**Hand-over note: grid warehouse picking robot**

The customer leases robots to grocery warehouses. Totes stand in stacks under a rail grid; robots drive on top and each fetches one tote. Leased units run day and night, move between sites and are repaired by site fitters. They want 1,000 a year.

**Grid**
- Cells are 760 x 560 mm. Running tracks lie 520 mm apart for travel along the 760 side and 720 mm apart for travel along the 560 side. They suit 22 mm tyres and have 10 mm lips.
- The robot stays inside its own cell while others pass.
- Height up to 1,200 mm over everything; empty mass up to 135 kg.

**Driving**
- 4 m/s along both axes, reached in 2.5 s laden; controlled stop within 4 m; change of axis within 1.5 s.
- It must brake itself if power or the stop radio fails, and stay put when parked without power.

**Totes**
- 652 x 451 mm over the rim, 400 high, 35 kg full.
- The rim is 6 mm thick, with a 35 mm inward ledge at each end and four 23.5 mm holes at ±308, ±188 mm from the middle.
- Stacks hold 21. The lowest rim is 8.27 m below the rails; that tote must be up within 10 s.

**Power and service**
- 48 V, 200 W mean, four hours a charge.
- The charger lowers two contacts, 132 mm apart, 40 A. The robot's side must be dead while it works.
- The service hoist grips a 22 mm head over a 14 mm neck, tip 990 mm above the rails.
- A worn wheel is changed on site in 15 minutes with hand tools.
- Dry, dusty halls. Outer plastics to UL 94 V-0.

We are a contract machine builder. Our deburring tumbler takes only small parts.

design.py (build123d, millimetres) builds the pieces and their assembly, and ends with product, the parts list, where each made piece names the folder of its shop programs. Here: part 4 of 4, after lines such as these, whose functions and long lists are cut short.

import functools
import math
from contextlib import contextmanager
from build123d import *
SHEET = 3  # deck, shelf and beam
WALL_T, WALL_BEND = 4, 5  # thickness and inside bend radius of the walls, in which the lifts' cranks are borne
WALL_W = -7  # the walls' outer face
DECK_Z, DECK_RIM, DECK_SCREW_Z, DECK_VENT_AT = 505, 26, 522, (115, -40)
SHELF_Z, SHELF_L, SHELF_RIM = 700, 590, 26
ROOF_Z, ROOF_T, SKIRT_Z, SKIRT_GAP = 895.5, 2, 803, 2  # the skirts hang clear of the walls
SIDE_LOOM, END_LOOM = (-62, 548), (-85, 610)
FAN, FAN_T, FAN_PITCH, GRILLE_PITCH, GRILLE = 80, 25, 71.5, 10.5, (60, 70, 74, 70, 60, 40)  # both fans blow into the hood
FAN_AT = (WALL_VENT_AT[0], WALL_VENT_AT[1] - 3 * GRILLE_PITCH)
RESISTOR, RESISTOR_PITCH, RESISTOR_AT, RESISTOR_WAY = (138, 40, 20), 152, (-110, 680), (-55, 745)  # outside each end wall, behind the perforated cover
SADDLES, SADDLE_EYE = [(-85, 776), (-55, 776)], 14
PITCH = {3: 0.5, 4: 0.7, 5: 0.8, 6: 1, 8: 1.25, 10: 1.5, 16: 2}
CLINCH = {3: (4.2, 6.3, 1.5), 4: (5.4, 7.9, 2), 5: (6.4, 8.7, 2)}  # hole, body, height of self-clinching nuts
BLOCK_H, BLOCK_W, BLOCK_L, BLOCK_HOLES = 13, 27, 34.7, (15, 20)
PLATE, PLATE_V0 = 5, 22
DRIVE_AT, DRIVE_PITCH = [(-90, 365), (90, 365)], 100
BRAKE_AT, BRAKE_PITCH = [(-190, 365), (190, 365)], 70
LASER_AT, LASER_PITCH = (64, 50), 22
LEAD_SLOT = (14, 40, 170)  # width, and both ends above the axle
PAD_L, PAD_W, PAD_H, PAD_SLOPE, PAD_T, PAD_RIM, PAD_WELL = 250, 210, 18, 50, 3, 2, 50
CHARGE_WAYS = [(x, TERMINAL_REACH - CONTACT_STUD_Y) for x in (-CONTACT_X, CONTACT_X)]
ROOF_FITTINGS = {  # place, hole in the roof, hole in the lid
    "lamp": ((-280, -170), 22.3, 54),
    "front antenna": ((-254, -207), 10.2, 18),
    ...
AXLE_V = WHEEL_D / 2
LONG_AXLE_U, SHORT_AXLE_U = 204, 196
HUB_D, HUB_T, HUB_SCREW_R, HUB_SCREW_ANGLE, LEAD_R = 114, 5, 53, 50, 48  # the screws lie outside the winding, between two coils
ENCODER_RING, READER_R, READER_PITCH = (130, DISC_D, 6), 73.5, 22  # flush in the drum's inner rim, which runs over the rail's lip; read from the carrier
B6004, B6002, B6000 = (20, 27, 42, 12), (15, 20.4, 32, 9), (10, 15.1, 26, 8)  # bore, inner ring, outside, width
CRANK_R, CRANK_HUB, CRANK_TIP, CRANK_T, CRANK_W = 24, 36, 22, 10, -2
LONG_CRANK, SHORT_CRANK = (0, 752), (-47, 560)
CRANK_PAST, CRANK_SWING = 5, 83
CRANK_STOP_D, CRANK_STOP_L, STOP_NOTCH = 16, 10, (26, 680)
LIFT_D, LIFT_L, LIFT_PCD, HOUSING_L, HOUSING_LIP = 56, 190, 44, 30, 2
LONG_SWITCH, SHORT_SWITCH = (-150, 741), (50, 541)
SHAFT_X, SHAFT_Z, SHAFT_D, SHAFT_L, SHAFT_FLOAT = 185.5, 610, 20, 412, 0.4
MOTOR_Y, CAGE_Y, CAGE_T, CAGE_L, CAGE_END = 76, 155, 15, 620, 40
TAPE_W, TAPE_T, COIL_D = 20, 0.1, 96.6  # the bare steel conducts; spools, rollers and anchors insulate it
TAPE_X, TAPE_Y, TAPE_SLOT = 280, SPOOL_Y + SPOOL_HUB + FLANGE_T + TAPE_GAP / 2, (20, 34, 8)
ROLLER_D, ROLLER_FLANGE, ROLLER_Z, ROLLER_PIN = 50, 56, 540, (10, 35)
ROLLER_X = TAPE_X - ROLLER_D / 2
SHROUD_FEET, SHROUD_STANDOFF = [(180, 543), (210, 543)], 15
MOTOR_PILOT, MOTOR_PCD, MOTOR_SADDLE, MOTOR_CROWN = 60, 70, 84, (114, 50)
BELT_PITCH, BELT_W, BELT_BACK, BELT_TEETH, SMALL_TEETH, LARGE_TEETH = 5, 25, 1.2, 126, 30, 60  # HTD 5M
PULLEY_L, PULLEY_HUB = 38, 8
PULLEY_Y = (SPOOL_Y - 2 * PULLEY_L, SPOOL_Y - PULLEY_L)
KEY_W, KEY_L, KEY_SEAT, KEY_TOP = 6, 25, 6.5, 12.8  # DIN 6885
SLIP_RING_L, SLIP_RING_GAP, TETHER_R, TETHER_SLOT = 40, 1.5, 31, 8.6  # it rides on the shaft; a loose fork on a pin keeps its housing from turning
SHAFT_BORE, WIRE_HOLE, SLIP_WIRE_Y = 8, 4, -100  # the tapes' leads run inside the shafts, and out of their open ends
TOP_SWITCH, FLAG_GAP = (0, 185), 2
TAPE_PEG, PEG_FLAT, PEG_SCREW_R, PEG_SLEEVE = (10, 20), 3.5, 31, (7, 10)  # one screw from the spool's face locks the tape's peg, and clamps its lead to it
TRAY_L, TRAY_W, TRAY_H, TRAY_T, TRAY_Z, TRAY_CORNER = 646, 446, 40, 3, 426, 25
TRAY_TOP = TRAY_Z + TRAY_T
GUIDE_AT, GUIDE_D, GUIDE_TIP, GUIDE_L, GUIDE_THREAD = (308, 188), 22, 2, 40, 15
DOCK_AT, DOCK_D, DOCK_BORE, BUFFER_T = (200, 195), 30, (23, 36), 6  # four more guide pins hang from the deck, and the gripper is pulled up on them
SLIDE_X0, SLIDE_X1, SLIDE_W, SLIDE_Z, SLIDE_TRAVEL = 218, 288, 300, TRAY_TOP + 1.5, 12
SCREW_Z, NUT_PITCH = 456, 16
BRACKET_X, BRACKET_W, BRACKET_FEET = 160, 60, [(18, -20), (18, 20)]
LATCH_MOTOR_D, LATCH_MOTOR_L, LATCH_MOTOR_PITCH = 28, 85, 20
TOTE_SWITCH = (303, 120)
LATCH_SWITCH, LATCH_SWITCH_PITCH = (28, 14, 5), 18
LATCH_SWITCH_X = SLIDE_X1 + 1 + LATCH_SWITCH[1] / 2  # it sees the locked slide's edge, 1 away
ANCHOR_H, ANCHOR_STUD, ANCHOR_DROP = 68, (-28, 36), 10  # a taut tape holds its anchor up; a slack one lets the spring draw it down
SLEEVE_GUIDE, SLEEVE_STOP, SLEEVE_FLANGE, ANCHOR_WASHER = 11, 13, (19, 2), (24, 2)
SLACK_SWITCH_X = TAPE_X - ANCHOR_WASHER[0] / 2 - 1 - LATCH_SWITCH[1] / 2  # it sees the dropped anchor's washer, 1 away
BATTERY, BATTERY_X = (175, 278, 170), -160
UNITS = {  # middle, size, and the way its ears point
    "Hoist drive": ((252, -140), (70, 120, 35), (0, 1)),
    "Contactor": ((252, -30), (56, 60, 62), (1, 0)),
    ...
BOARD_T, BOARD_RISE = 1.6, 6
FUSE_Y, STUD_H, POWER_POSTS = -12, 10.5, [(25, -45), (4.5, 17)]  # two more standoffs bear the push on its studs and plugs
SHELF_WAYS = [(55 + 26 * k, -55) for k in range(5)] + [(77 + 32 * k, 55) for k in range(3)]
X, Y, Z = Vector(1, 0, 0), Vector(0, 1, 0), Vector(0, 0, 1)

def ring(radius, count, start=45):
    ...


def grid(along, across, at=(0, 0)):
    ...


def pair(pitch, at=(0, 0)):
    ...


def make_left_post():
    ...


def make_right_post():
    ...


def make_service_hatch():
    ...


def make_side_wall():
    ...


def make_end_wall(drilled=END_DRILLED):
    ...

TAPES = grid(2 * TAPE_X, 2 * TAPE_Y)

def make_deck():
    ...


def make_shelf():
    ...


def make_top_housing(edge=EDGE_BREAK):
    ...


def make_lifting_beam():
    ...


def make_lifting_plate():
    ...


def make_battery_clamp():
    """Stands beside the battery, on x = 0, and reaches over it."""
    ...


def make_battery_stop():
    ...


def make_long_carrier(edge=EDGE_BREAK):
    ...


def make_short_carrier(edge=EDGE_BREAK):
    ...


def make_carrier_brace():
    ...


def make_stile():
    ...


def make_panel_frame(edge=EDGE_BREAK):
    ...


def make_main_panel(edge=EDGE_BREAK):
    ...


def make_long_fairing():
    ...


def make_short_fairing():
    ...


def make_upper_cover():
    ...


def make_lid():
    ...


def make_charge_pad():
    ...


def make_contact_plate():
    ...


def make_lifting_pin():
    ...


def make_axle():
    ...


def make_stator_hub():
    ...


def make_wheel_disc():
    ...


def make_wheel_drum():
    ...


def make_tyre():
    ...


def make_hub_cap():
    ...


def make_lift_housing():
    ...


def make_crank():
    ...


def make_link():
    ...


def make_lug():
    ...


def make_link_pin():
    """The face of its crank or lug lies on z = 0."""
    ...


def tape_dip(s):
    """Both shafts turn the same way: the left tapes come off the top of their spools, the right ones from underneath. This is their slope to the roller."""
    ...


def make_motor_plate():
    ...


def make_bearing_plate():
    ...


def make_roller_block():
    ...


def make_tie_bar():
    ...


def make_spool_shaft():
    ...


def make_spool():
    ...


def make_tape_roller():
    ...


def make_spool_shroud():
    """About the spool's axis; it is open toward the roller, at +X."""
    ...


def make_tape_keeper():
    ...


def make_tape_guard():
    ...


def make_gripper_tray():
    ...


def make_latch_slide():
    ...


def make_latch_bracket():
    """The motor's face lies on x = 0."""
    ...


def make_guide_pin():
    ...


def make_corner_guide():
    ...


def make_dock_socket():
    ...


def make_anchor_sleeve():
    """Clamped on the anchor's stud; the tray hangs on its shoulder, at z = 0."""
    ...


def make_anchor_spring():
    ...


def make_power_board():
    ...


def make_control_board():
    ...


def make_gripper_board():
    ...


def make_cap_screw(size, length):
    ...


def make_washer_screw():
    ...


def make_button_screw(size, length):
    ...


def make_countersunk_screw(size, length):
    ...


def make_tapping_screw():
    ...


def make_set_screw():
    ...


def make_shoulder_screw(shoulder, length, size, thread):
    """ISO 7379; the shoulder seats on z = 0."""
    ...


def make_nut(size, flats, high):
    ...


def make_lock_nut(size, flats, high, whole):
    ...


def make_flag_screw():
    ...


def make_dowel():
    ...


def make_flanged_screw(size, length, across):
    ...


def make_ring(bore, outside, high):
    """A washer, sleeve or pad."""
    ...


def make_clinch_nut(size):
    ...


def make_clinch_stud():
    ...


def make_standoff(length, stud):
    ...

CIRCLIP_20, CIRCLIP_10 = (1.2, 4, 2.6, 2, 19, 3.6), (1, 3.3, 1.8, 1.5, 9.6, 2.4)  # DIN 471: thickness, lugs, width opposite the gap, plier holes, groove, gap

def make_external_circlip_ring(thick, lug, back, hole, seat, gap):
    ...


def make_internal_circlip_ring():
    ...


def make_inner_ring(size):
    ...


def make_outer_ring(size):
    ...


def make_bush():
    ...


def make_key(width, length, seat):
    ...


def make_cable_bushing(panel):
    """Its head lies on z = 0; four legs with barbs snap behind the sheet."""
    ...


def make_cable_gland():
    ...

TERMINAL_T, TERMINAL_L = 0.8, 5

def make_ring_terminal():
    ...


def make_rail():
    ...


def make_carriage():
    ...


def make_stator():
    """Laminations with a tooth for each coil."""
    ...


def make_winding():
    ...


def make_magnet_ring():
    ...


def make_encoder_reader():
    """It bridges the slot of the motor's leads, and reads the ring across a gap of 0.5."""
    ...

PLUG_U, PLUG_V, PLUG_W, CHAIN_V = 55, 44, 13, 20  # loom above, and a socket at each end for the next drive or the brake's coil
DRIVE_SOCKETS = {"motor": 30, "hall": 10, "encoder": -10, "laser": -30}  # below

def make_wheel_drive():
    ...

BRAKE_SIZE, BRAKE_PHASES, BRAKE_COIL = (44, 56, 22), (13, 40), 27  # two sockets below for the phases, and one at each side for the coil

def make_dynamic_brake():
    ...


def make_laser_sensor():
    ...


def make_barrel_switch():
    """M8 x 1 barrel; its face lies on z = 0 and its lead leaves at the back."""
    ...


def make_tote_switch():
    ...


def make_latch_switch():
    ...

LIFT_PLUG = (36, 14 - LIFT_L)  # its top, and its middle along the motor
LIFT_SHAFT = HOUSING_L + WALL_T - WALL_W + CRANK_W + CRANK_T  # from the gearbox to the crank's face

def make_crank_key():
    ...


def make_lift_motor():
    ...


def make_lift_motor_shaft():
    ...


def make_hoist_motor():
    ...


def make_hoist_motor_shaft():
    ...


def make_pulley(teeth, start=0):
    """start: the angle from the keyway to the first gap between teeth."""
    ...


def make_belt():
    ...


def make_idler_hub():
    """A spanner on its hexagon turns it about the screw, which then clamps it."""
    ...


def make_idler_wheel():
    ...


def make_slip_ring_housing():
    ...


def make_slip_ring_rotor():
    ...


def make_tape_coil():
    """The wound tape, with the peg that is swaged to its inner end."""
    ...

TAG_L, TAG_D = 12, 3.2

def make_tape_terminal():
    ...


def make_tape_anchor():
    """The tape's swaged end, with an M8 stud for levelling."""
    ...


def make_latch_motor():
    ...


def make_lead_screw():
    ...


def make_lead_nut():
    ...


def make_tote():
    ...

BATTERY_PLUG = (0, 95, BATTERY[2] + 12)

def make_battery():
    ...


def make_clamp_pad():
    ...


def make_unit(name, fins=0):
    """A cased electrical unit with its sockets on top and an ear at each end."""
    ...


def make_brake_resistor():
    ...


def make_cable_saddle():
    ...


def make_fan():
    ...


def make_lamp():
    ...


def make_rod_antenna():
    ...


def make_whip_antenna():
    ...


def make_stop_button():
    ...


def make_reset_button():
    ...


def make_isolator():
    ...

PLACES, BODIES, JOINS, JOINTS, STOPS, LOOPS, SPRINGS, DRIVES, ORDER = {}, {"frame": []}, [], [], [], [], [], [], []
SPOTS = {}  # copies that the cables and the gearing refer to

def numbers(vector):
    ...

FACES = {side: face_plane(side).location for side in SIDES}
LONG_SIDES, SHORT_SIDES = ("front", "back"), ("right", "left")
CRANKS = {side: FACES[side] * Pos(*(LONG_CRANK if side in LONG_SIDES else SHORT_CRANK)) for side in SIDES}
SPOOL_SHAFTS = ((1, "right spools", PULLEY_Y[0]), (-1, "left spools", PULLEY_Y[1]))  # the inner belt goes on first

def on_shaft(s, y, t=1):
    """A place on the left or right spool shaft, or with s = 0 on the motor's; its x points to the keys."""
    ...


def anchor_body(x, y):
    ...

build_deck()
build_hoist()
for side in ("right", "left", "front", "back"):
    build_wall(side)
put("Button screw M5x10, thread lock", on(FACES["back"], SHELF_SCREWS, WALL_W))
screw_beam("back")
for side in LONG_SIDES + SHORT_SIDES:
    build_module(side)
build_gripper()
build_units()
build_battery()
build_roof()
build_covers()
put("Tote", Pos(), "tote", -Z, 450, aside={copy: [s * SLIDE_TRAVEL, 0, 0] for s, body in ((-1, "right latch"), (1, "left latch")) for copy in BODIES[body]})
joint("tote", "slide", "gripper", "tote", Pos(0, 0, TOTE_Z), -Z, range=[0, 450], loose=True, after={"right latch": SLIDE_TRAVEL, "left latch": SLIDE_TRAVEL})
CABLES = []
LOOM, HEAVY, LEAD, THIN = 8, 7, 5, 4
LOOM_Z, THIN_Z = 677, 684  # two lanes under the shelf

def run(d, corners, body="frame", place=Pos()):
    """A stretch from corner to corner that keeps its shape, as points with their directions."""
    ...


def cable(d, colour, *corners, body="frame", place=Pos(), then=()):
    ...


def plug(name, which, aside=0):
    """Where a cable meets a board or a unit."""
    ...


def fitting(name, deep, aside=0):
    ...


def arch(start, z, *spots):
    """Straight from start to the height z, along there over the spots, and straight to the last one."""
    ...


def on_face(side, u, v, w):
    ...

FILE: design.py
def wire_supply():
    y, z = BATTERY_PLUG[1], SHELF_Z + BATTERY_PLUG[2]
    fuse, power, gap = plug("Main fuse", "in"), functools.partial(plug, "Power board"), BATTERY_X + BATTERY[0] / 2 + 10
    plus, minus = [tuple(Vector(power(stud)) + Z * STUD_H) for stud in ("plus", "minus")]
    cable(HEAVY, "red", (BATTERY_X - 20, y - 8, z), (*fuse[:2], z), fuse)
    cable(HEAVY, "red", *arch(plug("Contactor", "out"), 805, plus))
    cable(HEAVY, "black", (BATTERY_X, y + 15, z), *arch((BATTERY_X, 155, z), 828, (60, 155), minus))
    cable(6, "red", *arch(plug("Charge contactor", "out"), 795, plug("Contactor", "charge")))
    cable(THIN, "violet", (BATTERY_X + 20, y, z), *arch((gap, y, z), 800, plug("Control board", "battery")))
    cable(6, "orange", *arch(power("chopper"), 792, plug("Brake chopper", "supply")))
    for side in SHORT_SIDES:
        start, inside = plug("Brake chopper", side), on_face(side, *RESISTOR_WAY, -36)
        outside = [on_face(side, RESISTOR_WAY[0], v, 10) for v in (RESISTOR_WAY[1], RESISTOR_AT[1] + RESISTOR[1] / 2)]
        cable(LEAD, "white", *arch(start, 812, (inside[0], start[1]), inside), *outside)
    cable(3, "red", *arch(plug("Contactor", "tap"), 785, (208, -50), plug("Diode module", "battery")))
    cable(3, "red", *arch(plug("Charge contactor", "tap"), 790, (252, -90), plug("Diode module", "plate")))
    cable(3, "red", *arch(plug("Diode module", "out"), 815, plug("Converter", "plus")))
    cable(3, "black", *arch(plug("Converter", "minus"), 770, power("return")))
    cable(LEAD, "grey", *arch(plug("Converter", "out"), 770, plug("Control board", "supply")))
    cable(LEAD, "violet", *arch(plug("Control board", "bus"), 785, power("bus")))


def wire_control():
    control = functools.partial(plug, "Control board")
    cable(THIN, "grey", *arch(control("contactor"), 795, (215, 0), plug("Contactor", "coil")))
    cable(THIN, "grey", *arch(control("charge"), 778, plug("Charge contactor", "coil")))
    cable(LEAD, "violet", *arch(control("computer"), 765, plug("Computer", "bus")))
    cable(LEAD, "yellow", *arch(control("stop"), 795, plug("Stop receiver", "board")))


def wire_roof():
    """Every lead to the roof has a loop, or is long enough as it is, for the roof to be lifted 200 and the plugs to be reached."""
    minus, plus = [(*spot, ROOF_Z + PAD_H - PAD_T - 2.5 - TERMINAL_L) for spot in CHARGE_WAYS]
    over_battery = SHELF_Z + BATTERY_PLUG[2] - 4
    cable(HEAVY, "red", *arch(plug("Main fuse", "out"), 815, (UNITS["Main fuse"][0][0], ROOF_FITTINGS["isolator"][0][1]), fitting("isolator", 45, -6)))
    cable(HEAVY, "red", *arch(fitting("isolator", 45, 6), 805, (70, 80), plug("Contactor", "in")))
    cable(6, "black", minus, *[(x, y, over_battery) for x, y in (minus[:2], (minus[0], -100), (BATTERY_X, -100), (BATTERY_X, BATTERY_PLUG[1] - 15))])
    cable(6, "red", *arch(plus, 838, (150, -150), plug("Charge contactor", "in")))
    cable(THIN, "yellow", *arch(plug("Stop receiver", "stop"), 823, (140, 130), (235, 60), fitting("stop", 30)))
    cable(THIN, "grey", *arch(plug("Stop receiver", "reset"), 796, (135, 115), (255, 60), fitting("reset", 30)))
    cable(THIN, "grey", *arch(plug("Control board", "lamp"), 800, (-262, 163), (-262, -120), fitting("lamp", 30)))
    cable(3, "black", *arch(plug("Stop receiver", "whip"), 838, (90, 100), (280, 100), fitting("whip", 14)))
    cable(3, "black", *arch(plug("Computer", "back antenna"), 836, (110, 150), (110, 205), fitting("back antenna", 14)))
    cable(3, "black", *arch(plug("Computer", "front antenna"), 828, (215, ROOF_FITTINGS["front antenna"][0][1]), fitting("front antenna", 14)))


def wire_wheel(side, t):
    """From the motor through its brake to its drive, and from its sensors straight there."""
    axle, (drive_u, drive_v), (brake_u, brake_v) = LONG_AXLE_U if side in LONG_SIDES else SHORT_AXLE_U, DRIVE_AT[1], BRAKE_AT[1]

    def lead(d, colour, *corners):
        cable(d, colour, *[(t * u, v, w) for u, v, w in corners], body=side + " module", place=FACES[side])

    def slot(u, start=LEAD_R + 2):
        end = AXLE_V + LEAD_SLOT[2]
        return [(u, AXLE_V + start, -PLATE / 2), (u, end - 20, -PLATE / 2), (u, end + 4, PLUG_W)]

    def to_drive(u, level, socket):
        return [(u, level, PLUG_W), (drive_u + DRIVE_SOCKETS[socket], level, PLUG_W), (drive_u + DRIVE_SOCKETS[socket], drive_v - PLUG_V, PLUG_W)]

    inlet, outlet, below = brake_u + BRAKE_PHASES[0], brake_u - BRAKE_PHASES[0], brake_v - BRAKE_PHASES[1]
    lead(LEAD, "orange", *slot(axle + 4.2), (axle + 4.2, 285, PLUG_W), (inlet, 310, PLUG_W), (inlet, below, PLUG_W))
    lead(LEAD, "orange", (outlet, below, PLUG_W), *to_drive(outlet, 298, "motor"))
    lead(THIN, "yellow", (drive_u + PLUG_U, drive_v + CHAIN_V, PLUG_W), (brake_u - BRAKE_COIL, brake_v + CHAIN_V, PLUG_W))
    lead(3.5, "green", *slot(axle - 3.6), *to_drive(axle - 3.6, 285, "hall"))
    lead(3, "green", *slot(axle, READER_R + 5), *to_drive(axle, 275, "encoder"))


def wire_side(side, bushing):
    face, body, long = FACES[side], side + " module", side in LONG_SIDES
    (u, v), (drive_u, drive_v) = SIDE_LOOM if long else END_LOOM, DRIVE_AT[1]
    inside = on_face(side, u, v, WALL_W - WALL_T - 47)
    held = 450 if long else 480
    loop = run(LOOM, [(-drive_u - 32, held, PLUG_W), (-drive_u, held, PLUG_W), (-drive_u, drive_v + PLUG_V, PLUG_W)], body, face)
    down = arch(plug("Power board", side), 752, (*bushing, LOOM_Z))
    cable(LOOM, "black", *down, (*inside[:2], LOOM_Z), inside, on_face(side, u, v, 21), on_face(side, -drive_u - 32, v, 21), then=loop)
    cable(LOOM, "black", (PLUG_U - drive_u, drive_v + CHAIN_V, PLUG_W), (drive_u - PLUG_U, drive_v + CHAIN_V, PLUG_W), body=body, place=face)
    for t in (-1, 1):
        wire_wheel(side, t)
    cable(THIN, "grey", (LASER_AT[0], LASER_AT[1] + 10, 6), (drive_u + DRIVE_SOCKETS["laser"], drive_v - PLUG_V, PLUG_W), body=body, place=face)
    (u, v), switch = (LONG_CRANK, LONG_SWITCH) if long else (SHORT_CRANK, SHORT_SWITCH)
    level = v + LIFT_PLUG[0] - 5
    if long:
        beside, (eye_u, eye_v), eye_w = -36, SADDLES[0], WALL_W - WALL_T - SADDLE_EYE
        along = [(eye_u - 30, eye_v, -62), (eye_u - 30, eye_v, eye_w), (u + beside, eye_v, eye_w)]
    else:
        beside, along = 45, [(u + 45, v, -62)]
    cable(3, "grey", (*switch, WALL_W - 38), (*switch, -62), *along, (u + beside, level, LIFT_PLUG_W), (u + math.copysign(12, beside), level, LIFT_PLUG_W), place=face)


LIFT_PLUG_W = WALL_W - WALL_T - HOUSING_L + LIFT_PLUG[1]


def wire_lifts():
    def socket(side, aside):
        return tuple((CRANKS[side] * Pos(aside, LIFT_PLUG[0], LIFT_PLUG_W)).position)

    cable(LEAD, "orange", *arch(plug("Power board", "long lifts"), 810, socket("front", 6)))
    cable(LEAD, "orange", *arch(socket("front", -6), 810, socket("back", 6)))
    cable(LEAD, "orange", *arch(plug("Power board", "short lifts"), 735, (*SHELF_WAYS[0], 662)), (*socket("right", -6)[:2], 662), socket("right", -6))
    cable(LEAD, "orange", *arch(socket("right", 6), 662, socket("left", 6)))


def wire_hoist():
    cable(LOOM, "orange", *arch(plug("Power board", "hoist"), 775, plug("Hoist drive", "supply")))
    for d, colour, name in ((LOOM, "orange", "motor"), (LEAD, "green", "encoder")):
        end = plug("Hoist drive", name)
        cable(d, colour, (26, end[1], 659), (100, end[1], 659), (130, end[1], LOOM_Z), *arch((312, end[1], LOOM_Z), 775, end))
    fans = {s: [(s * 315, s * y, z) for y, z in ((30, THIN_Z), (30, 715), (FAN_AT[0] - FAN / 2, 715))] for s in (-1, 1)}
    rings = {s: [(s * SHAFT_X, 16 + SLIP_RING_GAP - CAGE_Y, z) for z in (THIN_Z, SHAFT_Z + 28)] for s in (-1, 1)}
    ways = {"left fan": fans[-1], "left tapes": rings[-1], "top switch": [(*TOP_SWITCH, THIN_Z), (*TOP_SWITCH, DECK_Z + 38)], "right tapes": [(200, -20, THIN_Z), *rings[1]], "right fan": fans[1]}
    for k, (name, corners) in enumerate(ways.items()):
        x, y = SHELF_WAYS[5 + k // 2]
        cable(THIN, "grey", *arch(plug("Control board", name), 735, (x + (3.5 if k % 2 else -3.5), y, THIN_Z)), *corners)
    for s, body, _ in SPOOL_SHAFTS:
        for t in (-1, 1):  # from the slip ring's rotor through the shaft, and over the spool's face to the terminal on the tape's peg
            over, tag = SHAFT_L / 2 + 5, TAPE_Y + PEG_FLAT + PEG_SLEEVE[1] + TAG_D / 2 + 0.2
            inside = [(15, SLIP_RING_L + SLIP_RING_GAP - CAGE_Y), (15, SLIP_WIRE_Y), (0, SLIP_WIRE_Y)]
            outside = [(0, t * over), (10, t * over), (16, t * tag), (PEG_SCREW_R - TAG_L, t * tag)]
            cable(1.2, "red" if t < 0 else "blue", *[(-r, 0.65 * t, y) for r, y in inside + outside], body=body, place=on_shaft(s, 0))
            tape(s, t * TAPE_Y)

def tape(s, y):
    spool, roller, r = Vector(s * SHAFT_X, y, SHAFT_Z), Vector(s * ROLLER_X, y, ROLLER_Z), ROLLER_D / 2 + TAPE_T
    coil, dip = -s * (COIL_D / 2 + TAPE_T), tape_dip(s)
    wrap = [(Vector(s * math.sin(a), 0, math.cos(a)), Vector(s * math.cos(a), 0, -math.sin(a))) for a in (dip, dip / 2 + math.pi / 4, math.pi / 2)]
    through = [["frame", numbers(spool + wrap[0][0] * coil), numbers(wrap[0][1])], *[["frame", numbers(roller + out * r), numbers(on)] for out, on in wrap]]
    CABLES.append({"d": TAPE_T, "finish": "nickel", "through": through + [[anchor_body(s, y), [s * (ROLLER_X + r), y, TRAY_Z + ANCHOR_H], [0, 0, -1]]]})


def wire_gripper():
    for s, side in ((-1, "left"), (1, "right")):
        for t in (-1, 1):
            x, y, z = plug("Gripper board", side + " tapes")
            corners = [(s * x, y + 1.5 * t), (74, y + 1.5 * t), (74, t * 160), (235, t * 160)]
            anchor = [anchor_body(s, t), [s * (TAPE_X - 4), t * TAPE_Y, 477], [s, 0, 0]]
            cable(2.5, "red" if t < 0 else "blue", (x, y + 1.5 * t, z), *[(s * u, v, 472) for u, v in corners], body="gripper", then=[anchor])
            end = plug("Gripper board", side + " slack switches", 2.5 * s * t)
            cable(3, "grey", *arch((s * SLACK_SWITCH_X, t * TAPE_Y, TRAY_TOP + LATCH_SWITCH[2]), 464, *[(end[0], -40)] * (t < 0), end), body="gripper")
            x, y, z = plug("Gripper board", side + " tote switches")
            cable(3, "grey", *arch((s * TOTE_SWITCH[0], t * TOTE_SWITCH[1], TRAY_Z + 38), 484, (x, y + 2.5 * t, z)), body="gripper")
        end = plug("Gripper board", side + " latch")
        cable(THIN, "black", (s * (BRACKET_X - LATCH_MOTOR_L), 0, SCREW_Z), (end[0], 0, SCREW_Z), (*end[:2], SCREW_Z), end, body="gripper")
        cable(3, "grey", *arch((s * LATCH_SWITCH_X, 0, TRAY_TOP + LATCH_SWITCH[2]), 478, plug("Gripper board", side + " latch switch")), body="gripper")


wire_supply()
wire_control()
wire_roof()
for side, bushing in zip(("left", "back", "front", "right"), SHELF_WAYS[1:]):
    wire_side(side, bushing)
wire_lifts()
wire_hoist()
wire_gripper()


def male(size, z0, z1, pitch=None):
    return [{"male": True, "d": size, "pitch": pitch or PITCH[size], "from": [0, 0, z0], "to": [0, 0, z1]}]


def female(size, spots, z0, z1, pitch=None):
    return [{"male": False, "d": size, "pitch": pitch or PITCH[size], "from": [x, y, z0], "to": [x, y, z1]} for x, y in spots]


def bought(name, material, finish, grams, threads=None, **more):
    return {"bought": name, "material": material, "finish": finish, "grams": grams, **({"threads": threads} if threads else {}), **more}


EXTRUDED, BENT, MACHINED = "aluminium 6063-T6", "aluminium 5052-H32", "aluminium 6061-T6"
GUIDE = "profile rail and carriage miniature 12, standard, 70 long, 2.84 kN"
HUB_MOTOR = "frameless outer-rotor torque motor 118 x 18, 48 V, 6 N m, 15 N m peak, 500 rpm, N42SH magnets, Hall sensors and thermistor"
ENCODER = "magnetic encoder ring 130 x 136 x 6 and its reader, read radially, 16384 steps"
LIFT_MOTOR = "planetary gear motor 56 mm, brushless, 48 V, 100:1, 30 rpm, 10 N m, with spring brake 15 N m at the output, absolute encoder and CAN drive with 24 V logic, a sensor input and safe torque off, keyed shaft 15 x 50"
HOIST_MOTOR = "planetary gear motor 80 mm, servo, 48 V 750 W, 5:1, 600 rpm, 11.5 N m, with multi-turn absolute encoder and spring brake 30 N m at the output, keyed shaft 20 x 94"
LATCH_MOTOR = "gear motor 28 mm, 24 V, 1200 rpm, 0.12 N m, with encoder, lead screw Tr8 x 2 and nut"
SLIP_RING = "through-bore slip ring 20 mm, 2 circuits, 60 V 5 A, on its own ball bearings, with anti-rotation fork"
IDLER = "eccentric belt tensioner, smooth idler 40 x 28 on sealed ball bearings, for a screw M8"
PULLEY_THREAD = [{"male": False, "d": 6, "pitch": 1, "from": [20, 0, PULLEY_HUB / 2], "to": [KEY_TOP, 0, PULLEY_HUB / 2]}]

MADE = {  # material, finish
    "Left post": (EXTRUDED, "#c4c4c2 anodised aluminium"),
    "Right post": (EXTRUDED, "#c4c4c2 anodised aluminium"),
    "Side wall": (BENT, "#66676a aluminium"),
    "End wall": (BENT, "#66676a aluminium"),
    "Service hatch": (BENT, "aluminium"),
    "Deck": (BENT, "aluminium"),
    "Shelf": (BENT, "aluminium"),
    "Top housing": (BENT, "aluminium"),
    "Lifting beam": (BENT, "aluminium"),
    "Lifting plate": ("structural steel S355", "zinc steel"),
    "Battery clamp": (BENT, "aluminium"),
    "Battery stop": (BENT, "aluminium"),
    "Long carrier": (MACHINED, "#7c7a74 anodised aluminium"),
    "Short carrier": (MACHINED, "#7c7a74 anodised aluminium"),
    "Stile": (MACHINED, "aluminium"),
    "Panel frame": (BENT, "#b0b0ae aluminium"),
    "Main panel": (BENT, "#ecebee paint"),
    "Long fairing": ("ABS V0", "#eeedf2 plastic"),
    "Short fairing": ("ABS V0", "#eeedf2 plastic"),
    "Upper cover": ("ABS V0", "#eeedf2 plastic"),
    "Lid": ("ABS V0", "#2a6bdc plastic"),
    "Charge pad": ("PC-ABS V0", "#dedcd8 plastic"),
    "Contact plate": ("copper", "nickel"),
    "Lifting pin": ("stainless steel 303", "stainless steel"),
    "Axle": ("steel C45", "steel"),
    "Stator hub": ("aluminium A380", "aluminium"),
    "Wheel disc": ("aluminium A380", "#8f9092 aluminium"),
    "Wheel drum": (MACHINED, "aluminium"),
    "Tyre": ("TPU V0", "#4c4a3c rubber"),
    "Hub cap": ("silicone rubber V0", "#1c1c22 rubber"),
    "Lift housing": (MACHINED, "aluminium"),
    "Crank": ("structural steel S355", "blackened steel"),
    "Link": ("structural steel S355", "zinc steel"),
    "Lug": ("structural steel S355", "zinc steel"),
    "Bearing plate": (MACHINED, "aluminium"),
    "Tie bar": (MACHINED, "aluminium"),
    "Roller block": (MACHINED, "aluminium"),
    "Motor plate": (MACHINED, "aluminium"),
    "Spool shaft": ("steel C45", "ground steel"),
    "Spool": ("acetal (POM)", "white plastic"),
    "Tape roller": ("acetal (POM)", "white plastic"),
    "Tape guard": ("acetal (POM)", "white plastic"),
    "Gripper tray": (BENT, "aluminium"),
    "Latch slide": ("stainless steel 304", "stainless steel"),
    "Latch bracket": (BENT, "aluminium"),
    "Guide pin": ("acetal (POM)", "black plastic"),
    "Corner guide": ("acetal (POM)", "black plastic"),
    "Dock socket": (MACHINED, "aluminium"),
    "Power board": ("FR4", "green"),
    "Control board": ("FR4", "green"),
    "Gripper board": ("FR4", "green"),
    "Carrier brace": (MACHINED, "#7c7a74 anodised aluminium"),
    "Link pin": ("alloy steel 42CrMo4", "steel"),
    "Spool shroud": ("acetal (POM)", "black plastic"),
    "Tape keeper": ("acetal (POM)", "black plastic"),
    "Anchor sleeve": ("stainless steel 303", "stainless steel"),
    "Anchor spring": ("spring steel", "steel"),
}
STANDARD = {
    "Cap screw M3x8, thread lock": "ISO4762 M3x8",
    "Cable gland": "GLAND M16",
    "Sensor screw M3x8, nylon patch": "ISO4762 M3x8",
    "Sensor screw M3x16, nylon patch": "ISO4762 M3x16",
    "Cap screw M4x25, thread lock": "ISO4762 M4x25",
    "Cap screw M5x50, thread lock": "ISO4762 M5x50",
    "Cap screw M6x25, thread lock": "ISO4762 M6x25",
    "Cap screw M8x60, thread lock": "ISO4762 M8x60",
    "Cap screw M8x100, thread lock": "ISO4762 M8x100",
    "Button screw M3x6, thread lock": "ISO7380 M3x6",
    "Button screw M4x8, thread lock": "ISO7380 M4x8",
    "Button screw M5x10, thread lock": "ISO7380 M5x10",
    "Button screw M5x16, thread lock": "ISO7380 M5x16",
    "Button screw M5x40, thread lock": "ISO7380 M5x40",
    "Button screw M6x16, thread lock": "ISO7380 M6x16",
    "Cap screw M4x16, nylon patch": "ISO4762 M4x16",
    "Cap screw M4x35, nylon patch": "ISO4762 M4x35",
    "Countersunk screw M3x10, thread lock": "ISO10642 M3x10",
    "Countersunk screw M4x10, thread lock": "ISO10642 M4x10",
    "Countersunk screw M5x12, thread lock": "ISO10642 M5x12",
    "Countersunk screw M5x16, thread lock": "ISO10642 M5x16",
    "Tapping screw": "TAPPING 4.2x13",
    "Set screw M6x8, thread lock": "ISO4026 M6x8",
    "Lock nut M5": "ISO7040 M5",
    "Lock nut M8": "ISO7040 M8",
    "Thin nut M5": "ISO4035 M5",
    "Flag screw M8x90": "ISO4017 M8x90",
    "Dowel 5x16": "ISO2338 5x16",
    "Nut M8": "ISO4032 M8",
    "Lock nut M16": "ISO7040 M16",
    "Switch nut": "ISO4035 M8x1",
    "Clinch nut M4": "CLINCH M4",
    "Clinch nut M5": "CLINCH M5",
    "Contact stud": "STUD M5x15",
    "Guide stud": "STUD M5x15",
    "Board standoff": "STANDOFF M3x9",
    "Wheel bearing inner ring": "BEARING 6004",
    "Wheel bearing outer ring": "BEARING 6004",
    "Spool bearing inner ring": "BEARING 6004",
    "Spool bearing outer ring": "BEARING 6004",
    "Roller bearing inner ring": "BEARING 6000",
    "Roller bearing outer ring": "BEARING 6000",
    "Crank bearing inner ring": "BEARING 6002",
    "Crank bearing outer ring": "BEARING 6002",
}
BOUGHT = {
    "Tether pin, thread lock": bought("shoulder screw 8 x 5, M5", "stainless steel", "stainless steel", 7, male(5, 0, -6)),
    "Roller pin, thread lock": bought("shoulder screw 10 x 35, M8, ISO 7379, 12.9", "alloy steel 12.9", "blackened steel", 35, male(8, 0, -13)),
    "Slide pin, thread lock": bought("shoulder screw 8 x 5, M5", "stainless steel", "stainless steel", 7, male(5, 0, -6)),
    "Slide washer": bought("PTFE washer 8.2 x 20 x 1.5", "PTFE", "white plastic", 1),
    "Crank washer": bought("repair washer 5.3 x 20 x 1.5", "steel", "blackened steel", 3),
    "Crank stop": bought("spacer sleeve 5.3 x 16 x 10", "steel", "blackened steel", 14),
    "Standoff washer": bought("thick washer 4.3 x 12 x 2", "steel", "zinc steel", 1.5),
    "Roller shim": bought("shim ring DIN 988 10 x 16 x 1", "steel", "steel", 1),
    "Link shim": bought("shim ring DIN 988 10 x 16 x 1", "steel", "steel", 1),
    "Anchor washer": bought("large washer ISO 7093 M8", "steel", "zinc steel", 6),
    "Peg sleeve": bought("spacer sleeve 4.3 x 7 x 10, nickel-plated brass", "brass", "nickel", 2),
    "Tape terminal": bought("ring terminal M4, 0.5 mm2", "copper", "tin", 0.6),
    "Cable saddle": bought("nylon cable clip on a post, for a 3 mm lead, with M4 insert", "PA6", "black plastic", 2, female(4, [(0, 0)], 0, 8)),
    "Shaft sleeve": bought("nylon tube 3 x 4, cut to 5.7", "PA12", "white plastic", 0.1),
    "Pulley shim": bought("spacer ring 20 x 26 x 3", "steel", "steel", 5),
    "Pulley spacer": bought("spacer sleeve 20 x 26 x 38", "aluminium", "aluminium", 22),
    "Idler spacer": bought("spacer sleeve 8.4 x 24 x 38", "aluminium", "aluminium", 41),
    "Dock buffer": bought("self-adhesive rubber buffer ring 22.5 x 32 x 6, 80 Shore A", "rubber NBR", "black rubber", 3),
    "Ring terminal": bought("right-angle ring terminal M5, 6 mm2", "copper", "tin", 2),
    "Flanged screw M6x16, thread lock": bought("flanged button screw ISO 7380-2 M6 x 16, 10.9", "steel", "zinc steel", 5, male(6, 0, -16)),
    "Stile screw M3x16, thread lock": bought("cap screw M3 x 16 with captive washer 7 x 1", "steel", "zinc steel", 1.4, male(3, 0, -15)),
    "Gland nut": bought("lock nut M16 x 1.5 for cable glands, nickel-plated brass", "brass", "nickel", 2, female(16, [(0, 0)], 2.8, 0, 1.5)),
    "Cover screw M4x8, nylon patch": bought("flanged button screw ISO 7380-2 M4 x 8, with nylon patch", "stainless steel", "stainless steel", 1.5, male(4, 0, -8)),
    "Cover screw M4x12, nylon patch": bought("flanged button screw ISO 7380-2 M4 x 12, with nylon patch", "stainless steel", "stainless steel", 1.8, male(4, 0, -12)),
    "Flanged screw M5x10, nylon patch": bought("flanged button screw ISO 7380-2 M5 x 10, with nylon patch", "stainless steel", "stainless steel", 2.8, male(5, 0, -10)),
    "Spool washer": bought("shim ring DIN 988 20 x 28 x 1", "steel", "steel", 2.4),
    "Standoff 15": bought("male-female hexagon standoff M4 x 15 + 8", "steel", "zinc steel", 5, male(4, 0, -8) + female(4, [(0, 0)], 15, 5)),
    "Crank sleeve": bought("spacer sleeve 15 x 20 x 11", "steel", "zinc steel", 11),
    "Standoff 30": bought("male-female hexagon standoff M4 x 30 + 5", "steel", "zinc steel", 9, male(4, 0, -5) + female(4, [(0, 0)], 30, 20)),
    "Standoff 35": bought("male-female hexagon standoff M4 x 35 + 5", "steel", "zinc steel", 10, male(4, 0, -5) + female(4, [(0, 0)], 35, 25)),
    "Standoff 40": bought("male-female hexagon standoff M4 x 40 + 8", "steel", "zinc steel", 12, male(4, 0, -8) + female(4, [(0, 0)], 40, 30)),
    "Panel nut M10": bought("panel nut M10 x 0.75", "brass", "nickel", 3, female(10, [(0, 0)], 4, 0, 0.75)),
    "Panel nut M16": bought("panel nut M16 x 1", "brass", "nickel", 5, female(16, [(0, 0)], 4, 0, 1)),
    "Panel nut M22": bought("panel nut M22 x 1.5", "brass", "nickel", 9, female(22, [(0, 0)], 4, 0, 1.5)),
    "Shaft circlip": bought("shaft circlip DIN 471 20 x 1.2, groove 19 x 1.3", "spring steel", "blackened spring steel", 1.3),
    "Pin circlip": bought("shaft circlip DIN 471 10 x 1, groove 9.6 x 1.1", "spring steel", "blackened spring steel", 0.4),
    "Bore circlip": bought("bore circlip DIN 472 42 x 1.75, groove 44.5 x 1.85", "spring steel", "blackened spring steel", 5.4),
    "Bush": bought("flanged plain bush 10 x 12 x 9.5, PTFE lined", "bronze", "bronze", 4),
    "Crank key": bought("parallel key DIN 6885 B 5 x 5 x 10", "steel C45", "steel", 2),
    "Key": bought("parallel key DIN 6885 A 6 x 6 x 25", "steel C45", "steel", 7),
    "Cable bushing": bought("nylon snap-in cable grommet for a 20 mm hole, 3 mm panel", "PA6", "black plastic", 1.3),
    "Wall bushing": bought("nylon snap-in cable grommet for a 20 mm hole, 4 mm panel", "PA6", "black plastic", 1.4),
    "Roof bushing": bought("nylon snap-in cable grommet for a 20 mm hole, 2 mm panel", "PA6", "black plastic", 1.2),
    "Rail": bought(GUIDE, "bearing steel", "ground steel", 46),
    "Carriage": bought(GUIDE, "bearing steel", "ground steel", 34, female(3, grid(*BLOCK_HOLES), BLOCK_H, BLOCK_H - 3.5)),
    "Stator": bought(HUB_MOTOR, "electrical steel", "dark steel", 450),
    "Winding": bought(HUB_MOTOR, "copper", "copper", 235),
    "Magnet ring": bought(HUB_MOTOR, "steel and NdFeB", "nickel", 300),
    "Encoder ring": bought(ENCODER, "bonded ferrite", "black plastic", 27),
    "Encoder reader": bought(ENCODER, "PBT", "black plastic", 3),
    "Wheel drive": bought("servo drive 48 V, 10 A, 25 A peak, CAN, safe torque off, with plugs", "aluminium", "black anodised aluminium", 190),
    "Dynamic brake": bought("dynamic brake unit: three-pole changeover relay 25 A, coil 24 V 0.9 W, and three resistors of 0.56 ohm for 500 J a stop, with plugs", "aluminium", "black anodised aluminium", 110),
    "Laser sensor": bought("laser distance sensor 24 V, red spot", "ABS", "dark grey plastic", 25),
    "Inductive switch": bought("inductive proximity switch M8 x 1, 24 V, all metals, range 3 mm on aluminium", "stainless steel", "stainless steel", 12, male(8, 0, -30, 1)),
    "Tote switch": bought("plunger switch M8 x 1, 24 V, 1 NO, closes after 1 of its 3 mm of travel", "stainless steel", "stainless steel", 12, male(8, 0, -30, 1)),
    "Latch switch": bought("flat inductive proximity switch 28 x 14 x 5, 24 V, range 2 mm on stainless steel", "PBT", "black plastic", 5),
    "Slack switch": bought("flat inductive proximity switch 28 x 14 x 5, 24 V, normally closed, range 2.5 mm on steel", "PBT", "black plastic", 5),
    "Lift motor": bought(LIFT_MOTOR, "steel", "dark grey paint", 1850, female(5, ring(LIFT_PCD / 2, 4), 0, -10)),
    "Lift motor shaft": bought(LIFT_MOTOR, "alloy steel", "steel", 110, female(5, [(0, 0)], LIFT_SHAFT - 0.5, LIFT_SHAFT - 17)),
    "Hoist motor": bought(HOIST_MOTOR, "aluminium and steel", "black paint", 5200, female(6, ring(MOTOR_PCD / 2, 4), 0, -12)),
    "Hoist motor shaft": bought(HOIST_MOTOR, "alloy steel", "steel", 370),
    "Small pulley": bought("timing pulley HTD 5M, 30 teeth, 25 mm belt, bore 20, keyway", "aluminium 6061", "aluminium", 125, PULLEY_THREAD),
    "Large pulley": bought("timing pulley HTD 5M, 60 teeth, 25 mm belt, bore 20, keyway", "aluminium 6061", "aluminium", 540, PULLEY_THREAD),
    "Belt": bought("timing belt HTD 5M, 25 wide, endless, 630 long, 126 teeth", "rubber", "black rubber", 54, flexible=True),
    "Idler hub": bought(IDLER, "steel", "zinc steel", 130),
    "Idler wheel": bought(IDLER, "aluminium", "aluminium", 60),
    "Slip ring housing": bought(SLIP_RING, "aluminium", "black anodised aluminium", 70),
    "Slip ring rotor": bought(SLIP_RING, "brass", "brass", 60, [{"male": False, "d": 6, "pitch": 1, "from": [0, -18, SLIP_RING_L - 5], "to": [0, -SHAFT_D / 2, SLIP_RING_L - 5]}]),
    "Tape coil": bought("hoist tape, bare nickel-plated spring steel strip 20 x 0.1, 24 V 3 A, 9.775 m, 0.88 ohm, wound, with a swaged end peg tapped M4", "spring steel", "nickel", 164, female(4, [(-PEG_SCREW_R, 0)], TAPE_W / 2 + PEG_FLAT, TAPE_W / 2 - 4.5)),
    "Tape anchor": bought("swaged tape end terminal, insulated, 24 V 3 A, with stud M8", "stainless steel", "stainless steel", 62, male(8, *ANCHOR_STUD[::-1])),
    "Latch motor": bought(LATCH_MOTOR, "steel", "zinc steel", 190, female(3, pair(LATCH_MOTOR_PITCH), 0, -6)),
    "Lead screw": bought(LATCH_MOTOR, "stainless steel", "stainless steel", 28),
    "Lead nut": bought(LATCH_MOTOR, "bronze", "bronze", 16, female(3, pair(NUT_PITCH + 4), 0, -5.5)),
    "Battery": bought("lithium-ion battery 48 V 23 Ah, 1100 Wh, 60 A, 120 A for 10 s, with protection, cell monitoring and thermistor, read by CAN", "ABS V0", "dark grey plastic", 12000),
    "Clamp pad": bought("self-adhesive foam pad 25 x 50 x 6", "foam", "black foam", 1),
    "Hoist drive": bought("servo drive 48 V, 20 A, 50 A peak, CAN, safe torque off, brake output", "aluminium", "black anodised aluminium", 420),
    "Contactor": bought("contactor 80 V DC 100 A with precharge, coil 24 V", "PBT V0", "black plastic", 380),
    "Charge contactor": bought("contactor 80 V DC 50 A, normally open, coil 24 V", "PBT V0", "black plastic", 150),
    "Brake chopper": bought("brake chopper for a 48 V bus, switches at 57 V, 30 A, fed by the bus, with overload cut-out", "aluminium", "black anodised aluminium", 110),
    "Brake resistor": bought("aluminium-cased brake resistor 4.3 ohm, 5 kJ a pulse, with thermal cut-out", "aluminium", "aluminium", 260),
    "Stop receiver": bought("two-channel safety radio receiver and stop relay 24 V 3 W, two delayed contacts 6 A, monitored reset", "PC V0", "yellow plastic", 140),
    "Computer": bought("embedded computer 24 V 12 W with 5 GHz radio and CAN", "aluminium", "aluminium", 450),
    "Converter": bought("DC-DC converter 48 V to 24 V, 6 A, with input fuse", "aluminium", "aluminium", 480),
    "Diode module": bought("OR-ing diode module 100 V, two inputs, each with a 5 A fuse", "aluminium", "black anodised aluminium", 70),
    "Main fuse": bought("fuse holder with fuse 58 V 60 A", "PBT V0", "black plastic", 70),
    "Fan": bought("axial fan 80 x 80 x 25, 24 V 2.4 W, 64 m3/h, M4 inserts", "PBT", "black plastic", 75, female(4, grid(FAN_PITCH, FAN_PITCH), 0, 8)),
    "Lamp": bought("dome status lamp 50 mm, LED green and amber, 24 V 1 W", "PC V0", "#ffc02e plastic", 45, male(22, 0, -14, 1.5)),
    "Rod antenna": bought("rod antenna 5 GHz, 165 long, bulkhead M10", "TPE V0 and brass", "black plastic", 30, male(10, 0, -14, 0.75)),
    "Whip antenna": bought("whip antenna for the stop radio, 195 long, bulkhead M10", "TPE V0 and brass", "black plastic", 30, male(10, 0, -14, 0.75)),
    "Stop button": bought("latching emergency stop button for a 16 mm hole, 24 V 3 A, 2 NC", "PA6 V0", "#b0261e plastic", 22, male(16, 0, -12, 1)),
    "Reset button": bought("push button 16 mm, 1 NO, 24 V", "PA6 V0", "black plastic", 14, male(16, 0, -12, 1)),
    "Isolator": bought("rotary battery isolator switch 60 V 100 A", "PA6 V0", "black plastic", 150, male(22, 0, -14, 1.5)),
    "Tote": bought("grid tote 652 x 451 x 400", "PP", "#d9d9d4 plastic", 3600, prop=True),
}


def copies(piece, shape):
    return [place * shape for place in PLACES[piece]]


if __name__ == "__main__":
    assembly = Compound(
        children=[
            *copies("Left post", make_left_post()),  # Left post
            *copies("Right post", make_right_post()),  # Right post
            *copies("Side wall", make_side_wall()),  # Side wall
            *copies("End wall", make_end_wall()),  # End wall
            *copies("Service hatch", make_service_hatch()),  # Service hatch
            *copies("Deck", make_deck()),  # Deck
            *copies("Shelf", make_shelf()),  # Shelf
            *copies("Top housing", make_top_housing()),  # Top housing
            *copies("Lifting beam", make_lifting_beam()),  # Lifting beam
            *copies("Lifting plate", make_lifting_plate()),  # Lifting plate
            *copies("Battery clamp", make_battery_clamp()),  # Battery clamp
            *copies("Battery stop", make_battery_stop()),  # Battery stop
            *copies("Long carrier", make_long_carrier()),  # Long carrier
            *copies("Short carrier", make_short_carrier()),  # Short carrier
            *copies("Stile", make_stile()),  # Stile
            *copies("Panel frame", make_panel_frame()),  # Panel frame
            *copies("Main panel", make_main_panel()),  # Main panel
            *copies("Long fairing", make_long_fairing()),  # Long fairing
            *copies("Short fairing", make_short_fairing()),  # Short fairing
            *copies("Upper cover", make_upper_cover()),  # Upper cover
            *copies("Lid", make_lid()),  # Lid
            *copies("Charge pad", make_charge_pad()),  # Charge pad
            *copies("Contact plate", make_contact_plate()),  # Contact plate
            *copies("Lifting pin", make_lifting_pin()),  # Lifting pin
            *copies("Axle", make_axle()),  # Axle
            *copies("Stator hub", make_stator_hub()),  # Stator hub
            *copies("Wheel disc", make_wheel_disc()),  # Wheel disc
            *copies("Wheel drum", make_wheel_drum()),  # Wheel drum
            *copies("Tyre", make_tyre()),  # Tyre
            *copies("Hub cap", make_hub_cap()),  # Hub cap
            *copies("Lift housing", make_lift_housing()),  # Lift housing
            *copies("Crank", make_crank()),  # Crank
            *copies("Link", make_link()),  # Link
            *copies("Lug", make_lug()),  # Lug
            *copies("Bearing plate", make_bearing_plate()),  # Bearing plate
            *copies("Tie bar", make_tie_bar()),  # Tie bar
            *copies("Roller block", make_roller_block()),  # Roller block
            *copies("Motor plate", make_motor_plate()),  # Motor plate
            *copies("Spool shaft", make_spool_shaft()),  # Spool shaft
            *copies("Spool", make_spool()),  # Spool
            *copies("Tape roller", make_tape_roller()),  # Tape roller
            *copies("Tape guard", make_tape_guard()),  # Tape guard
            *copies("Gripper tray", make_gripper_tray()),  # Gripper tray
            *copies("Latch slide", make_latch_slide()),  # Latch slide
            *copies("Latch bracket", make_latch_bracket()),  # Latch bracket
            *copies("Guide pin", make_guide_pin()),  # Guide pin
            *copies("Corner guide", make_corner_guide()),  # Corner guide
            *copies("Dock socket", make_dock_socket()),  # Dock socket
            *copies("Power board", make_power_board()),  # Power board
            *copies("Control board", make_control_board()),  # Control board
            *copies("Gripper board", make_gripper_board()),  # Gripper board
            *copies("Carrier brace", make_carrier_brace()),  # Carrier brace
            *copies("Link pin", make_link_pin()),  # Link pin
            *copies("Spool shroud", make_spool_shroud()),  # Spool shroud
            *copies("Tape keeper", make_tape_keeper()),  # Tape keeper
            *copies("Anchor sleeve", make_anchor_sleeve()),  # Anchor sleeve
            *copies("Anchor spring", make_anchor_spring()),  # Anchor spring
            *copies("Cap screw M3x8, thread lock", make_cap_screw(3, 8)),  # Cap screw M3x8, thread lock
            *copies("Cable gland", make_cable_gland()),  # Cable gland
            *copies("Stile screw M3x16, thread lock", make_washer_screw()),  # Stile screw M3x16, thread lock
            *copies("Sensor screw M3x8, nylon patch", make_cap_screw(3, 8)),  # Sensor screw M3x8, nylon patch
            *copies("Sensor screw M3x16, nylon patch", make_cap_screw(3, 16)),  # Sensor screw M3x16, nylon patch
            *copies("Cap screw M4x25, thread lock", make_cap_screw(4, 25)),  # Cap screw M4x25, thread lock
            *copies("Cap screw M5x50, thread lock", make_cap_screw(5, 50)),  # Cap screw M5x50, thread lock
            *copies("Cap screw M6x25, thread lock", make_cap_screw(6, 25)),  # Cap screw M6x25, thread lock
            *copies("Cap screw M8x60, thread lock", make_cap_screw(8, 60)),  # Cap screw M8x60, thread lock
            *copies("Cap screw M8x100, thread lock", make_cap_screw(8, 100)),  # Cap screw M8x100, thread lock
            *copies("Button screw M3x6, thread lock", make_button_screw(3, 6)),  # Button screw M3x6, thread lock
            *copies("Button screw M4x8, thread lock", make_button_screw(4, 8)),  # Button screw M4x8, thread lock
            *copies("Button screw M5x10, thread lock", make_button_screw(5, 10)),  # Button screw M5x10, thread lock
            *copies("Button screw M5x16, thread lock", make_button_screw(5, 16)),  # Button screw M5x16, thread lock
            *copies("Button screw M5x40, thread lock", make_button_screw(5, 40)),  # Button screw M5x40, thread lock
            *copies("Button screw M6x16, thread lock", make_button_screw(6, 16)),  # Button screw M6x16, thread lock
            *copies("Cap screw M4x16, nylon patch", make_cap_screw(4, 16)),  # Cap screw M4x16, nylon patch
            *copies("Cap screw M4x35, nylon patch", make_cap_screw(4, 35)),  # Cap screw M4x35, nylon patch
            *copies("Countersunk screw M3x10, thread lock", make_countersunk_screw(3, 10)),  # Countersunk screw M3x10, thread lock
            *copies("Countersunk screw M4x10, thread lock", make_countersunk_screw(4, 10)),  # Countersunk screw M4x10, thread lock
            *copies("Countersunk screw M5x12, thread lock", make_countersunk_screw(5, 12)),  # Countersunk screw M5x12, thread lock
            *copies("Countersunk screw M5x16, thread lock", make_countersunk_screw(5, 16)),  # Countersunk screw M5x16, thread lock
            *copies("Tapping screw", make_tapping_screw()),  # Tapping screw
            *copies("Set screw M6x8, thread lock", make_set_screw()),  # Set screw M6x8, thread lock
            *copies("Lock nut M5", make_lock_nut(5, 8, 4.7, 6.2)),  # Lock nut M5
            *copies("Lock nut M8", make_lock_nut(8, 13, 6.8, 9.2)),  # Lock nut M8
            *copies("Thin nut M5", make_nut(5, 8, 2.5)),  # Thin nut M5
            *copies("Flag screw M8x90", make_flag_screw()),  # Flag screw M8x90
            *copies("Dowel 5x16", make_dowel()),  # Dowel 5x16
            *copies("Nut M8", make_nut(8, 13, 6.8)),  # Nut M8
            *copies("Lock nut M16", make_lock_nut(16, 24, 14.8, 19.6)),  # Lock nut M16
            *copies("Switch nut", make_nut(8, 13, 4)),  # Switch nut
            *copies("Clinch nut M4", make_clinch_nut(4)),  # Clinch nut M4
            *copies("Clinch nut M5", make_clinch_nut(5)),  # Clinch nut M5
            *copies("Contact stud", make_clinch_stud()),  # Contact stud
            *copies("Guide stud", make_clinch_stud()),  # Guide stud
            *copies("Board standoff", make_ring(3, CLINCH[3][0], SHEET + BOARD_RISE)),  # Board standoff
            *copies("Wheel bearing inner ring", make_inner_ring(B6004)),  # Wheel bearing inner ring
            *copies("Wheel bearing outer ring", make_outer_ring(B6004)),  # Wheel bearing outer ring
            *copies("Spool bearing inner ring", make_inner_ring(B6004)),  # Spool bearing inner ring
            *copies("Spool bearing outer ring", make_outer_ring(B6004)),  # Spool bearing outer ring
            *copies("Roller bearing inner ring", make_inner_ring(B6000)),  # Roller bearing inner ring
            *copies("Roller bearing outer ring", make_outer_ring(B6000)),  # Roller bearing outer ring
            *copies("Crank bearing inner ring", make_inner_ring(B6002)),  # Crank bearing inner ring
            *copies("Crank bearing outer ring", make_outer_ring(B6002)),  # Crank bearing outer ring
            *copies("Tether pin, thread lock", make_shoulder_screw(8, 5, 5, 6)),  # Tether pin, thread lock
            *copies("Roller pin, thread lock", make_shoulder_screw(*ROLLER_PIN, 8, 13)),  # Roller pin, thread lock
            *copies("Slide pin, thread lock", make_shoulder_screw(8, 5, 5, 6)),  # Slide pin, thread lock
            *copies("Slide washer", make_ring(8.2, 20, 1.5)),  # Slide washer
            *copies("Crank washer", make_ring(5.3, 20, 1.5)),  # Crank washer
            *copies("Crank stop", make_ring(5.3, CRANK_STOP_D, CRANK_STOP_L)),  # Crank stop
            *copies("Standoff washer", make_ring(4.3, 12, 2)),  # Standoff washer
            *copies("Roller shim", make_ring(10.1, 16, 1)),  # Roller shim
            *copies("Link shim", make_ring(10.1, 16, 1)),  # Link shim
            *copies("Anchor washer", make_ring(8.4, *ANCHOR_WASHER)),  # Anchor washer
            *copies("Peg sleeve", make_ring(4.3, *PEG_SLEEVE)),  # Peg sleeve
            *copies("Tape terminal", make_tape_terminal()),  # Tape terminal
            *copies("Cable saddle", make_cable_saddle()),  # Cable saddle
            *copies("Shaft sleeve", make_ring(3, WIRE_HOLE - 0.05, (SHAFT_D - SHAFT_BORE) / 2 - 0.3)),  # Shaft sleeve
            *copies("Pulley shim", make_ring(20.1, 26, PULLEY_Y[0] - MOTOR_Y - CAGE_T)),  # Pulley shim
            *copies("Pulley spacer", make_ring(20.1, 26, PULLEY_L)),  # Pulley spacer
            *copies("Idler spacer", make_ring(8.4, 24, PULLEY_L)),  # Idler spacer
            *copies("Dock buffer", make_ring(GUIDE_D + 0.5, 32, BUFFER_T)),  # Dock buffer
            *copies("Ring terminal", make_ring_terminal()),  # Ring terminal
            *copies("Flanged screw M6x16, thread lock", make_flanged_screw(6, 16, 13.6)),  # Flanged screw M6x16, thread lock
            *copies("Gland nut", make_nut(16, 19, 2.8)),  # Gland nut
            *copies("Cover screw M4x8, nylon patch", make_flanged_screw(4, 8, 9.4)),  # Cover screw M4x8, nylon patch
            *copies("Cover screw M4x12, nylon patch", make_flanged_screw(4, 12, 9.4)),  # Cover screw M4x12, nylon patch
            *copies("Flanged screw M5x10, nylon patch", make_flanged_screw(5, 10, 11.8)),  # Flanged screw M5x10, nylon patch
            *copies("Spool washer", make_ring(20.1, 28, 1)),  # Spool washer
            *copies("Standoff 15", make_standoff(SHROUD_STANDOFF, 8)),  # Standoff 15
            *copies("Crank sleeve", make_ring(15.1, 20, CRANK_W - WALL_W + WALL_T + HOUSING_LIP)),  # Crank sleeve
            *copies("Standoff 30", make_standoff(30, 5)),  # Standoff 30
            *copies("Standoff 35", make_standoff(35, 5)),  # Standoff 35
            *copies("Standoff 40", make_standoff(40, 8)),  # Standoff 40
            *copies("Panel nut M10", make_nut(10, 14, 4)),  # Panel nut M10
            *copies("Panel nut M16", make_nut(16, 20, 4)),  # Panel nut M16
            *copies("Panel nut M22", make_nut(22, 28, 4)),  # Panel nut M22
            *copies("Shaft circlip", make_external_circlip_ring(*CIRCLIP_20)),  # Shaft circlip
            *copies("Pin circlip", make_external_circlip_ring(*CIRCLIP_10)),  # Pin circlip
            *copies("Bore circlip", make_internal_circlip_ring()),  # Bore circlip
            *copies("Bush", make_bush()),  # Bush
            *copies("Crank key", make_crank_key()),  # Crank key
            *copies("Key", make_key(KEY_W, KEY_L, KEY_SEAT)),  # Key
            *copies("Cable bushing", make_cable_bushing(SHEET)),  # Cable bushing
            *copies("Wall bushing", make_cable_bushing(WALL_T)),  # Wall bushing
            *copies("Roof bushing", make_cable_bushing(ROOF_T)),  # Roof bushing
            *copies("Rail", make_rail()),  # Rail
            *copies("Carriage", make_carriage()),  # Carriage
            *copies("Stator", make_stator()),  # Stator
            *copies("Winding", make_winding()),  # Winding
            *copies("Magnet ring", make_magnet_ring()),  # Magnet ring
            *copies("Encoder ring", make_ring(*ENCODER_RING)),  # Encoder ring
            *copies("Encoder reader", make_encoder_reader()),  # Encoder reader
            *copies("Wheel drive", make_wheel_drive()),  # Wheel drive
            *copies("Dynamic brake", make_dynamic_brake()),  # Dynamic brake
            *copies("Laser sensor", make_laser_sensor()),  # Laser sensor
            *copies("Inductive switch", make_barrel_switch()),  # Inductive switch
            *copies("Tote switch", make_tote_switch()),  # Tote switch
            *copies("Latch switch", make_latch_switch()),  # Latch switch
            *copies("Slack switch", make_latch_switch()),  # Slack switch
            *copies("Lift motor", make_lift_motor()),  # Lift motor
            *copies("Lift motor shaft", make_lift_motor_shaft()),  # Lift motor shaft
            *copies("Hoist motor", make_hoist_motor()),  # Hoist motor
            *copies("Hoist motor shaft", make_hoist_motor_shaft()),  # Hoist motor shaft
            *copies("Small pulley", make_pulley(SMALL_TEETH)),  # Small pulley
            *copies("Large pulley", make_pulley(LARGE_TEETH, 180 / LARGE_TEETH)),  # Large pulley
            *copies("Belt", make_belt()),  # Belt
            *copies("Idler hub", make_idler_hub()),  # Idler hub
            *copies("Idler wheel", make_idler_wheel()),  # Idler wheel

            *copies("Slip ring housing", make_slip_ring_housing()),  # Slip ring housing
            *copies("Slip ring rotor", make_slip_ring_rotor()),  # Slip ring rotor
            *copies("Tape coil", make_tape_coil()),  # Tape coil
            *copies("Tape anchor", make_tape_anchor()),  # Tape anchor
            *copies("Latch motor", make_latch_motor()),  # Latch motor
            *copies("Lead screw", make_lead_screw()),  # Lead screw
            *copies("Lead nut", make_lead_nut()),  # Lead nut
            *copies("Battery", make_battery()),  # Battery
            *copies("Clamp pad", make_clamp_pad()),  # Clamp pad
            *copies("Hoist drive", make_unit("Hoist drive", 9)),  # Hoist drive
            *copies("Contactor", make_unit("Contactor")),  # Contactor
            *copies("Charge contactor", make_unit("Charge contactor")),  # Charge contactor
            *copies("Brake chopper", make_unit("Brake chopper")),  # Brake chopper
            *copies("Brake resistor", make_brake_resistor()),  # Brake resistor
            *copies("Diode module", make_unit("Diode module")),  # Diode module
            *copies("Stop receiver", make_unit("Stop receiver")),  # Stop receiver
            *copies("Computer", make_unit("Computer", 12)),  # Computer
            *copies("Converter", make_unit("Converter", 6)),  # Converter
            *copies("Main fuse", make_unit("Main fuse")),  # Main fuse
            *copies("Fan", make_fan()),  # Fan
            *copies("Lamp", make_lamp()),  # Lamp
            *copies("Rod antenna", make_rod_antenna()),  # Rod antenna
            *copies("Whip antenna", make_whip_antenna()),  # Whip antenna
            *copies("Stop button", make_stop_button()),  # Stop button
            *copies("Reset button", make_reset_button()),  # Reset button
            *copies("Isolator", make_isolator()),  # Isolator
            *copies("Tote", make_tote()),  # Tote
        ]
    )

    x_wheels = [f"{side} wheel {k}" for side in LONG_SIDES for k in (1, 2)]
    y_wheels = [f"{side} wheel {k}" for side in SHORT_SIDES for k in (1, 2)]
    x_lifts, y_lifts, latches = [side + " lift" for side in LONG_SIDES], [side + " lift" for side in SHORT_SIDES], ["right latch", "left latch"]
    product = {
        "name": "Grid warehouse picking robot",
        "yearly": 1000,
        "pieces": {
            **{name: {"folder": name.lower().replace(" ", "_"), "material": material, "finish": finish} for name, (material, finish) in MADE.items()},
            **{name: {"bought": size} for name, size in STANDARD.items()},
            **BOUGHT,
        },
        "bodies": BODIES,
        "joins": JOINS,
        "joints": JOINTS,
        "stops": STOPS,
        "loops": LOOPS,
        "springs": SPRINGS,
        "couples": [
            {"follows": "hoist pinions", "drive": "left spools", "between": [SPOTS["pinion", -1], SPOTS["pulley", -1]], "belt": SPOTS["belt", -1], "ratio": LARGE_TEETH / SMALL_TEETH},
            {"follows": "right spools", "drive": "hoist pinions", "between": [SPOTS["pulley", 1], SPOTS["pinion", 1]], "belt": SPOTS["belt", 1], "ratio": SMALL_TEETH / LARGE_TEETH},
            {"follows": "hoist", "drive": "left spools", "ratio": math.radians(COIL_D / 2), "drum": SPOTS["spool", -1]},
            *[{"follows": name + " screw", "drive": name, "ratio": 180, "between": [SPOTS[name, "screw"], SPOTS[name, "nut"]], "unit": True} for name in latches],
        ],
        "drives": DRIVES,
        "tools": [{"on": "Gripper tray-1", "at": [0, 0, TRAY_Z], "payload_kg": 35}],
        "rolls": {"along": [1, 0, 0], "wheels": [[name, SPOTS["tyre", name]] for name in x_wheels]},
        "digs": [copy for body in ("gripper", "tote", *latches, *(name + " screw" for name in latches), *(anchor_body(*corner) for corner in TAPES)) for copy in BODIES[body]],
        # 48 V: battery, 60 A fuse, isolator; 10 mm2 silicone leads. The battery reports charge, cells and temperature by CAN to the control board.
        # Charge, 6 mm2, 40 A: the plus plate is dead until the control board closes the charge contactor, which lies behind fuse and isolator.
        # 48 V drives, 40 A, 75 A peak: through the contactor to the power board. Each outlet has a fuse, and a plug for 30 A, 60 A peak.
        # Braking: what the battery can't take, the chopper (30 A fuse) burns from 57 V in two resistors outside the end walls, 1510 W; white leads.
        # 24 V, 6 A: converter; control board, stop receiver, computer, sensors, fans, lamp, and to the gripper 3 A behind an electronic current limit.
        #   The diode module feeds the converter from the battery, ahead of the contactor, or from the plus plate: a charger wakes a flat robot.
        # 3.3 V, 0.3 A: a regulator on the control board, and one on the gripper board.
        # Wheels: a black loom a side (48 V 2.5 mm2, 24 V, CAN, safe torque off), 25 A fuse, to two servo drives in a chain. From each drive an
        #   orange lead through the dynamic brake to its motor's phases, a green one to Hall sensors and thermistor, and one to the encoder's
        #   reader. The laser sensor is on a drive's input. The controller holds the four wheels' torque together to 28 N m, so that none lifts.
        # Dynamic brakes: their coils hang on safe torque off. Without it, or without 24 V, each puts its motor's phases on resistors.
        # Lifts: two chains of two gear motors with drive, encoder and brake built in (48 V, 24 V, CAN, safe torque off), 5 A fuse; each feeds and
        #   reads its inductive switch.
        # Hoist: a loom, 25 A fuse, to the hoist drive; from it an orange lead to motor and brake, and a green one to the encoder.
        # Gripper: control board, slip rings, leads in the shafts, tapes (left 24 V and 0 V, right an RS-485 link of its own), gripper board.
        #   That has an H-bridge, an encoder input and a locked switch for each latch, and reads the tote switches, two in series at each end.
        #   It reads the slack switch of each anchor too. The hoist stops paying out when one opens, or when the link falls silent.
        # Control board: switches both fans, both colours of the lamp and both contactors; reads the top switch and the stop receiver.
        # Stop receiver: takes the whip, both contacts of the stop button, and the reset button. On a stop, or when its radio falls silent, it
        #   tells the controller to brake, and 2 s later opens safe torque off, both contactors' coils and the gripper's supply by itself.
        # Computer: 24 V and CAN from the control board; a coaxial lead to each rod antenna.
        "cables": CABLES,
        "order": ORDER,
        "show": [
            {"move": dict.fromkeys(y_lifts, CRANK_SWING), "seconds": 0.5},
            {"move": {"roll": 760}, "seconds": 1.4},
            {"move": dict.fromkeys(y_lifts, 0), "seconds": 0.5},
            {"move": {"left spools": 1000}, "seconds": 1.2},
            {"move": dict.fromkeys(latches, SLIDE_TRAVEL), "seconds": 0.3},
            {"move": dict.fromkeys(latches, 0), "seconds": 0.3},
            {"move": {"left spools": 0}, "seconds": 1.2},
            {"move": dict.fromkeys(x_lifts, CRANK_SWING), "seconds": 0.5},
            {"move": dict.fromkeys(y_wheels, 400), "seconds": 1},
        ],
        "spec": {
            "grams": 110000,
            "size": [754, 554, None],
            "volts": 48,
            "watts": 200,
            "run_hours": 4,
        },
    }
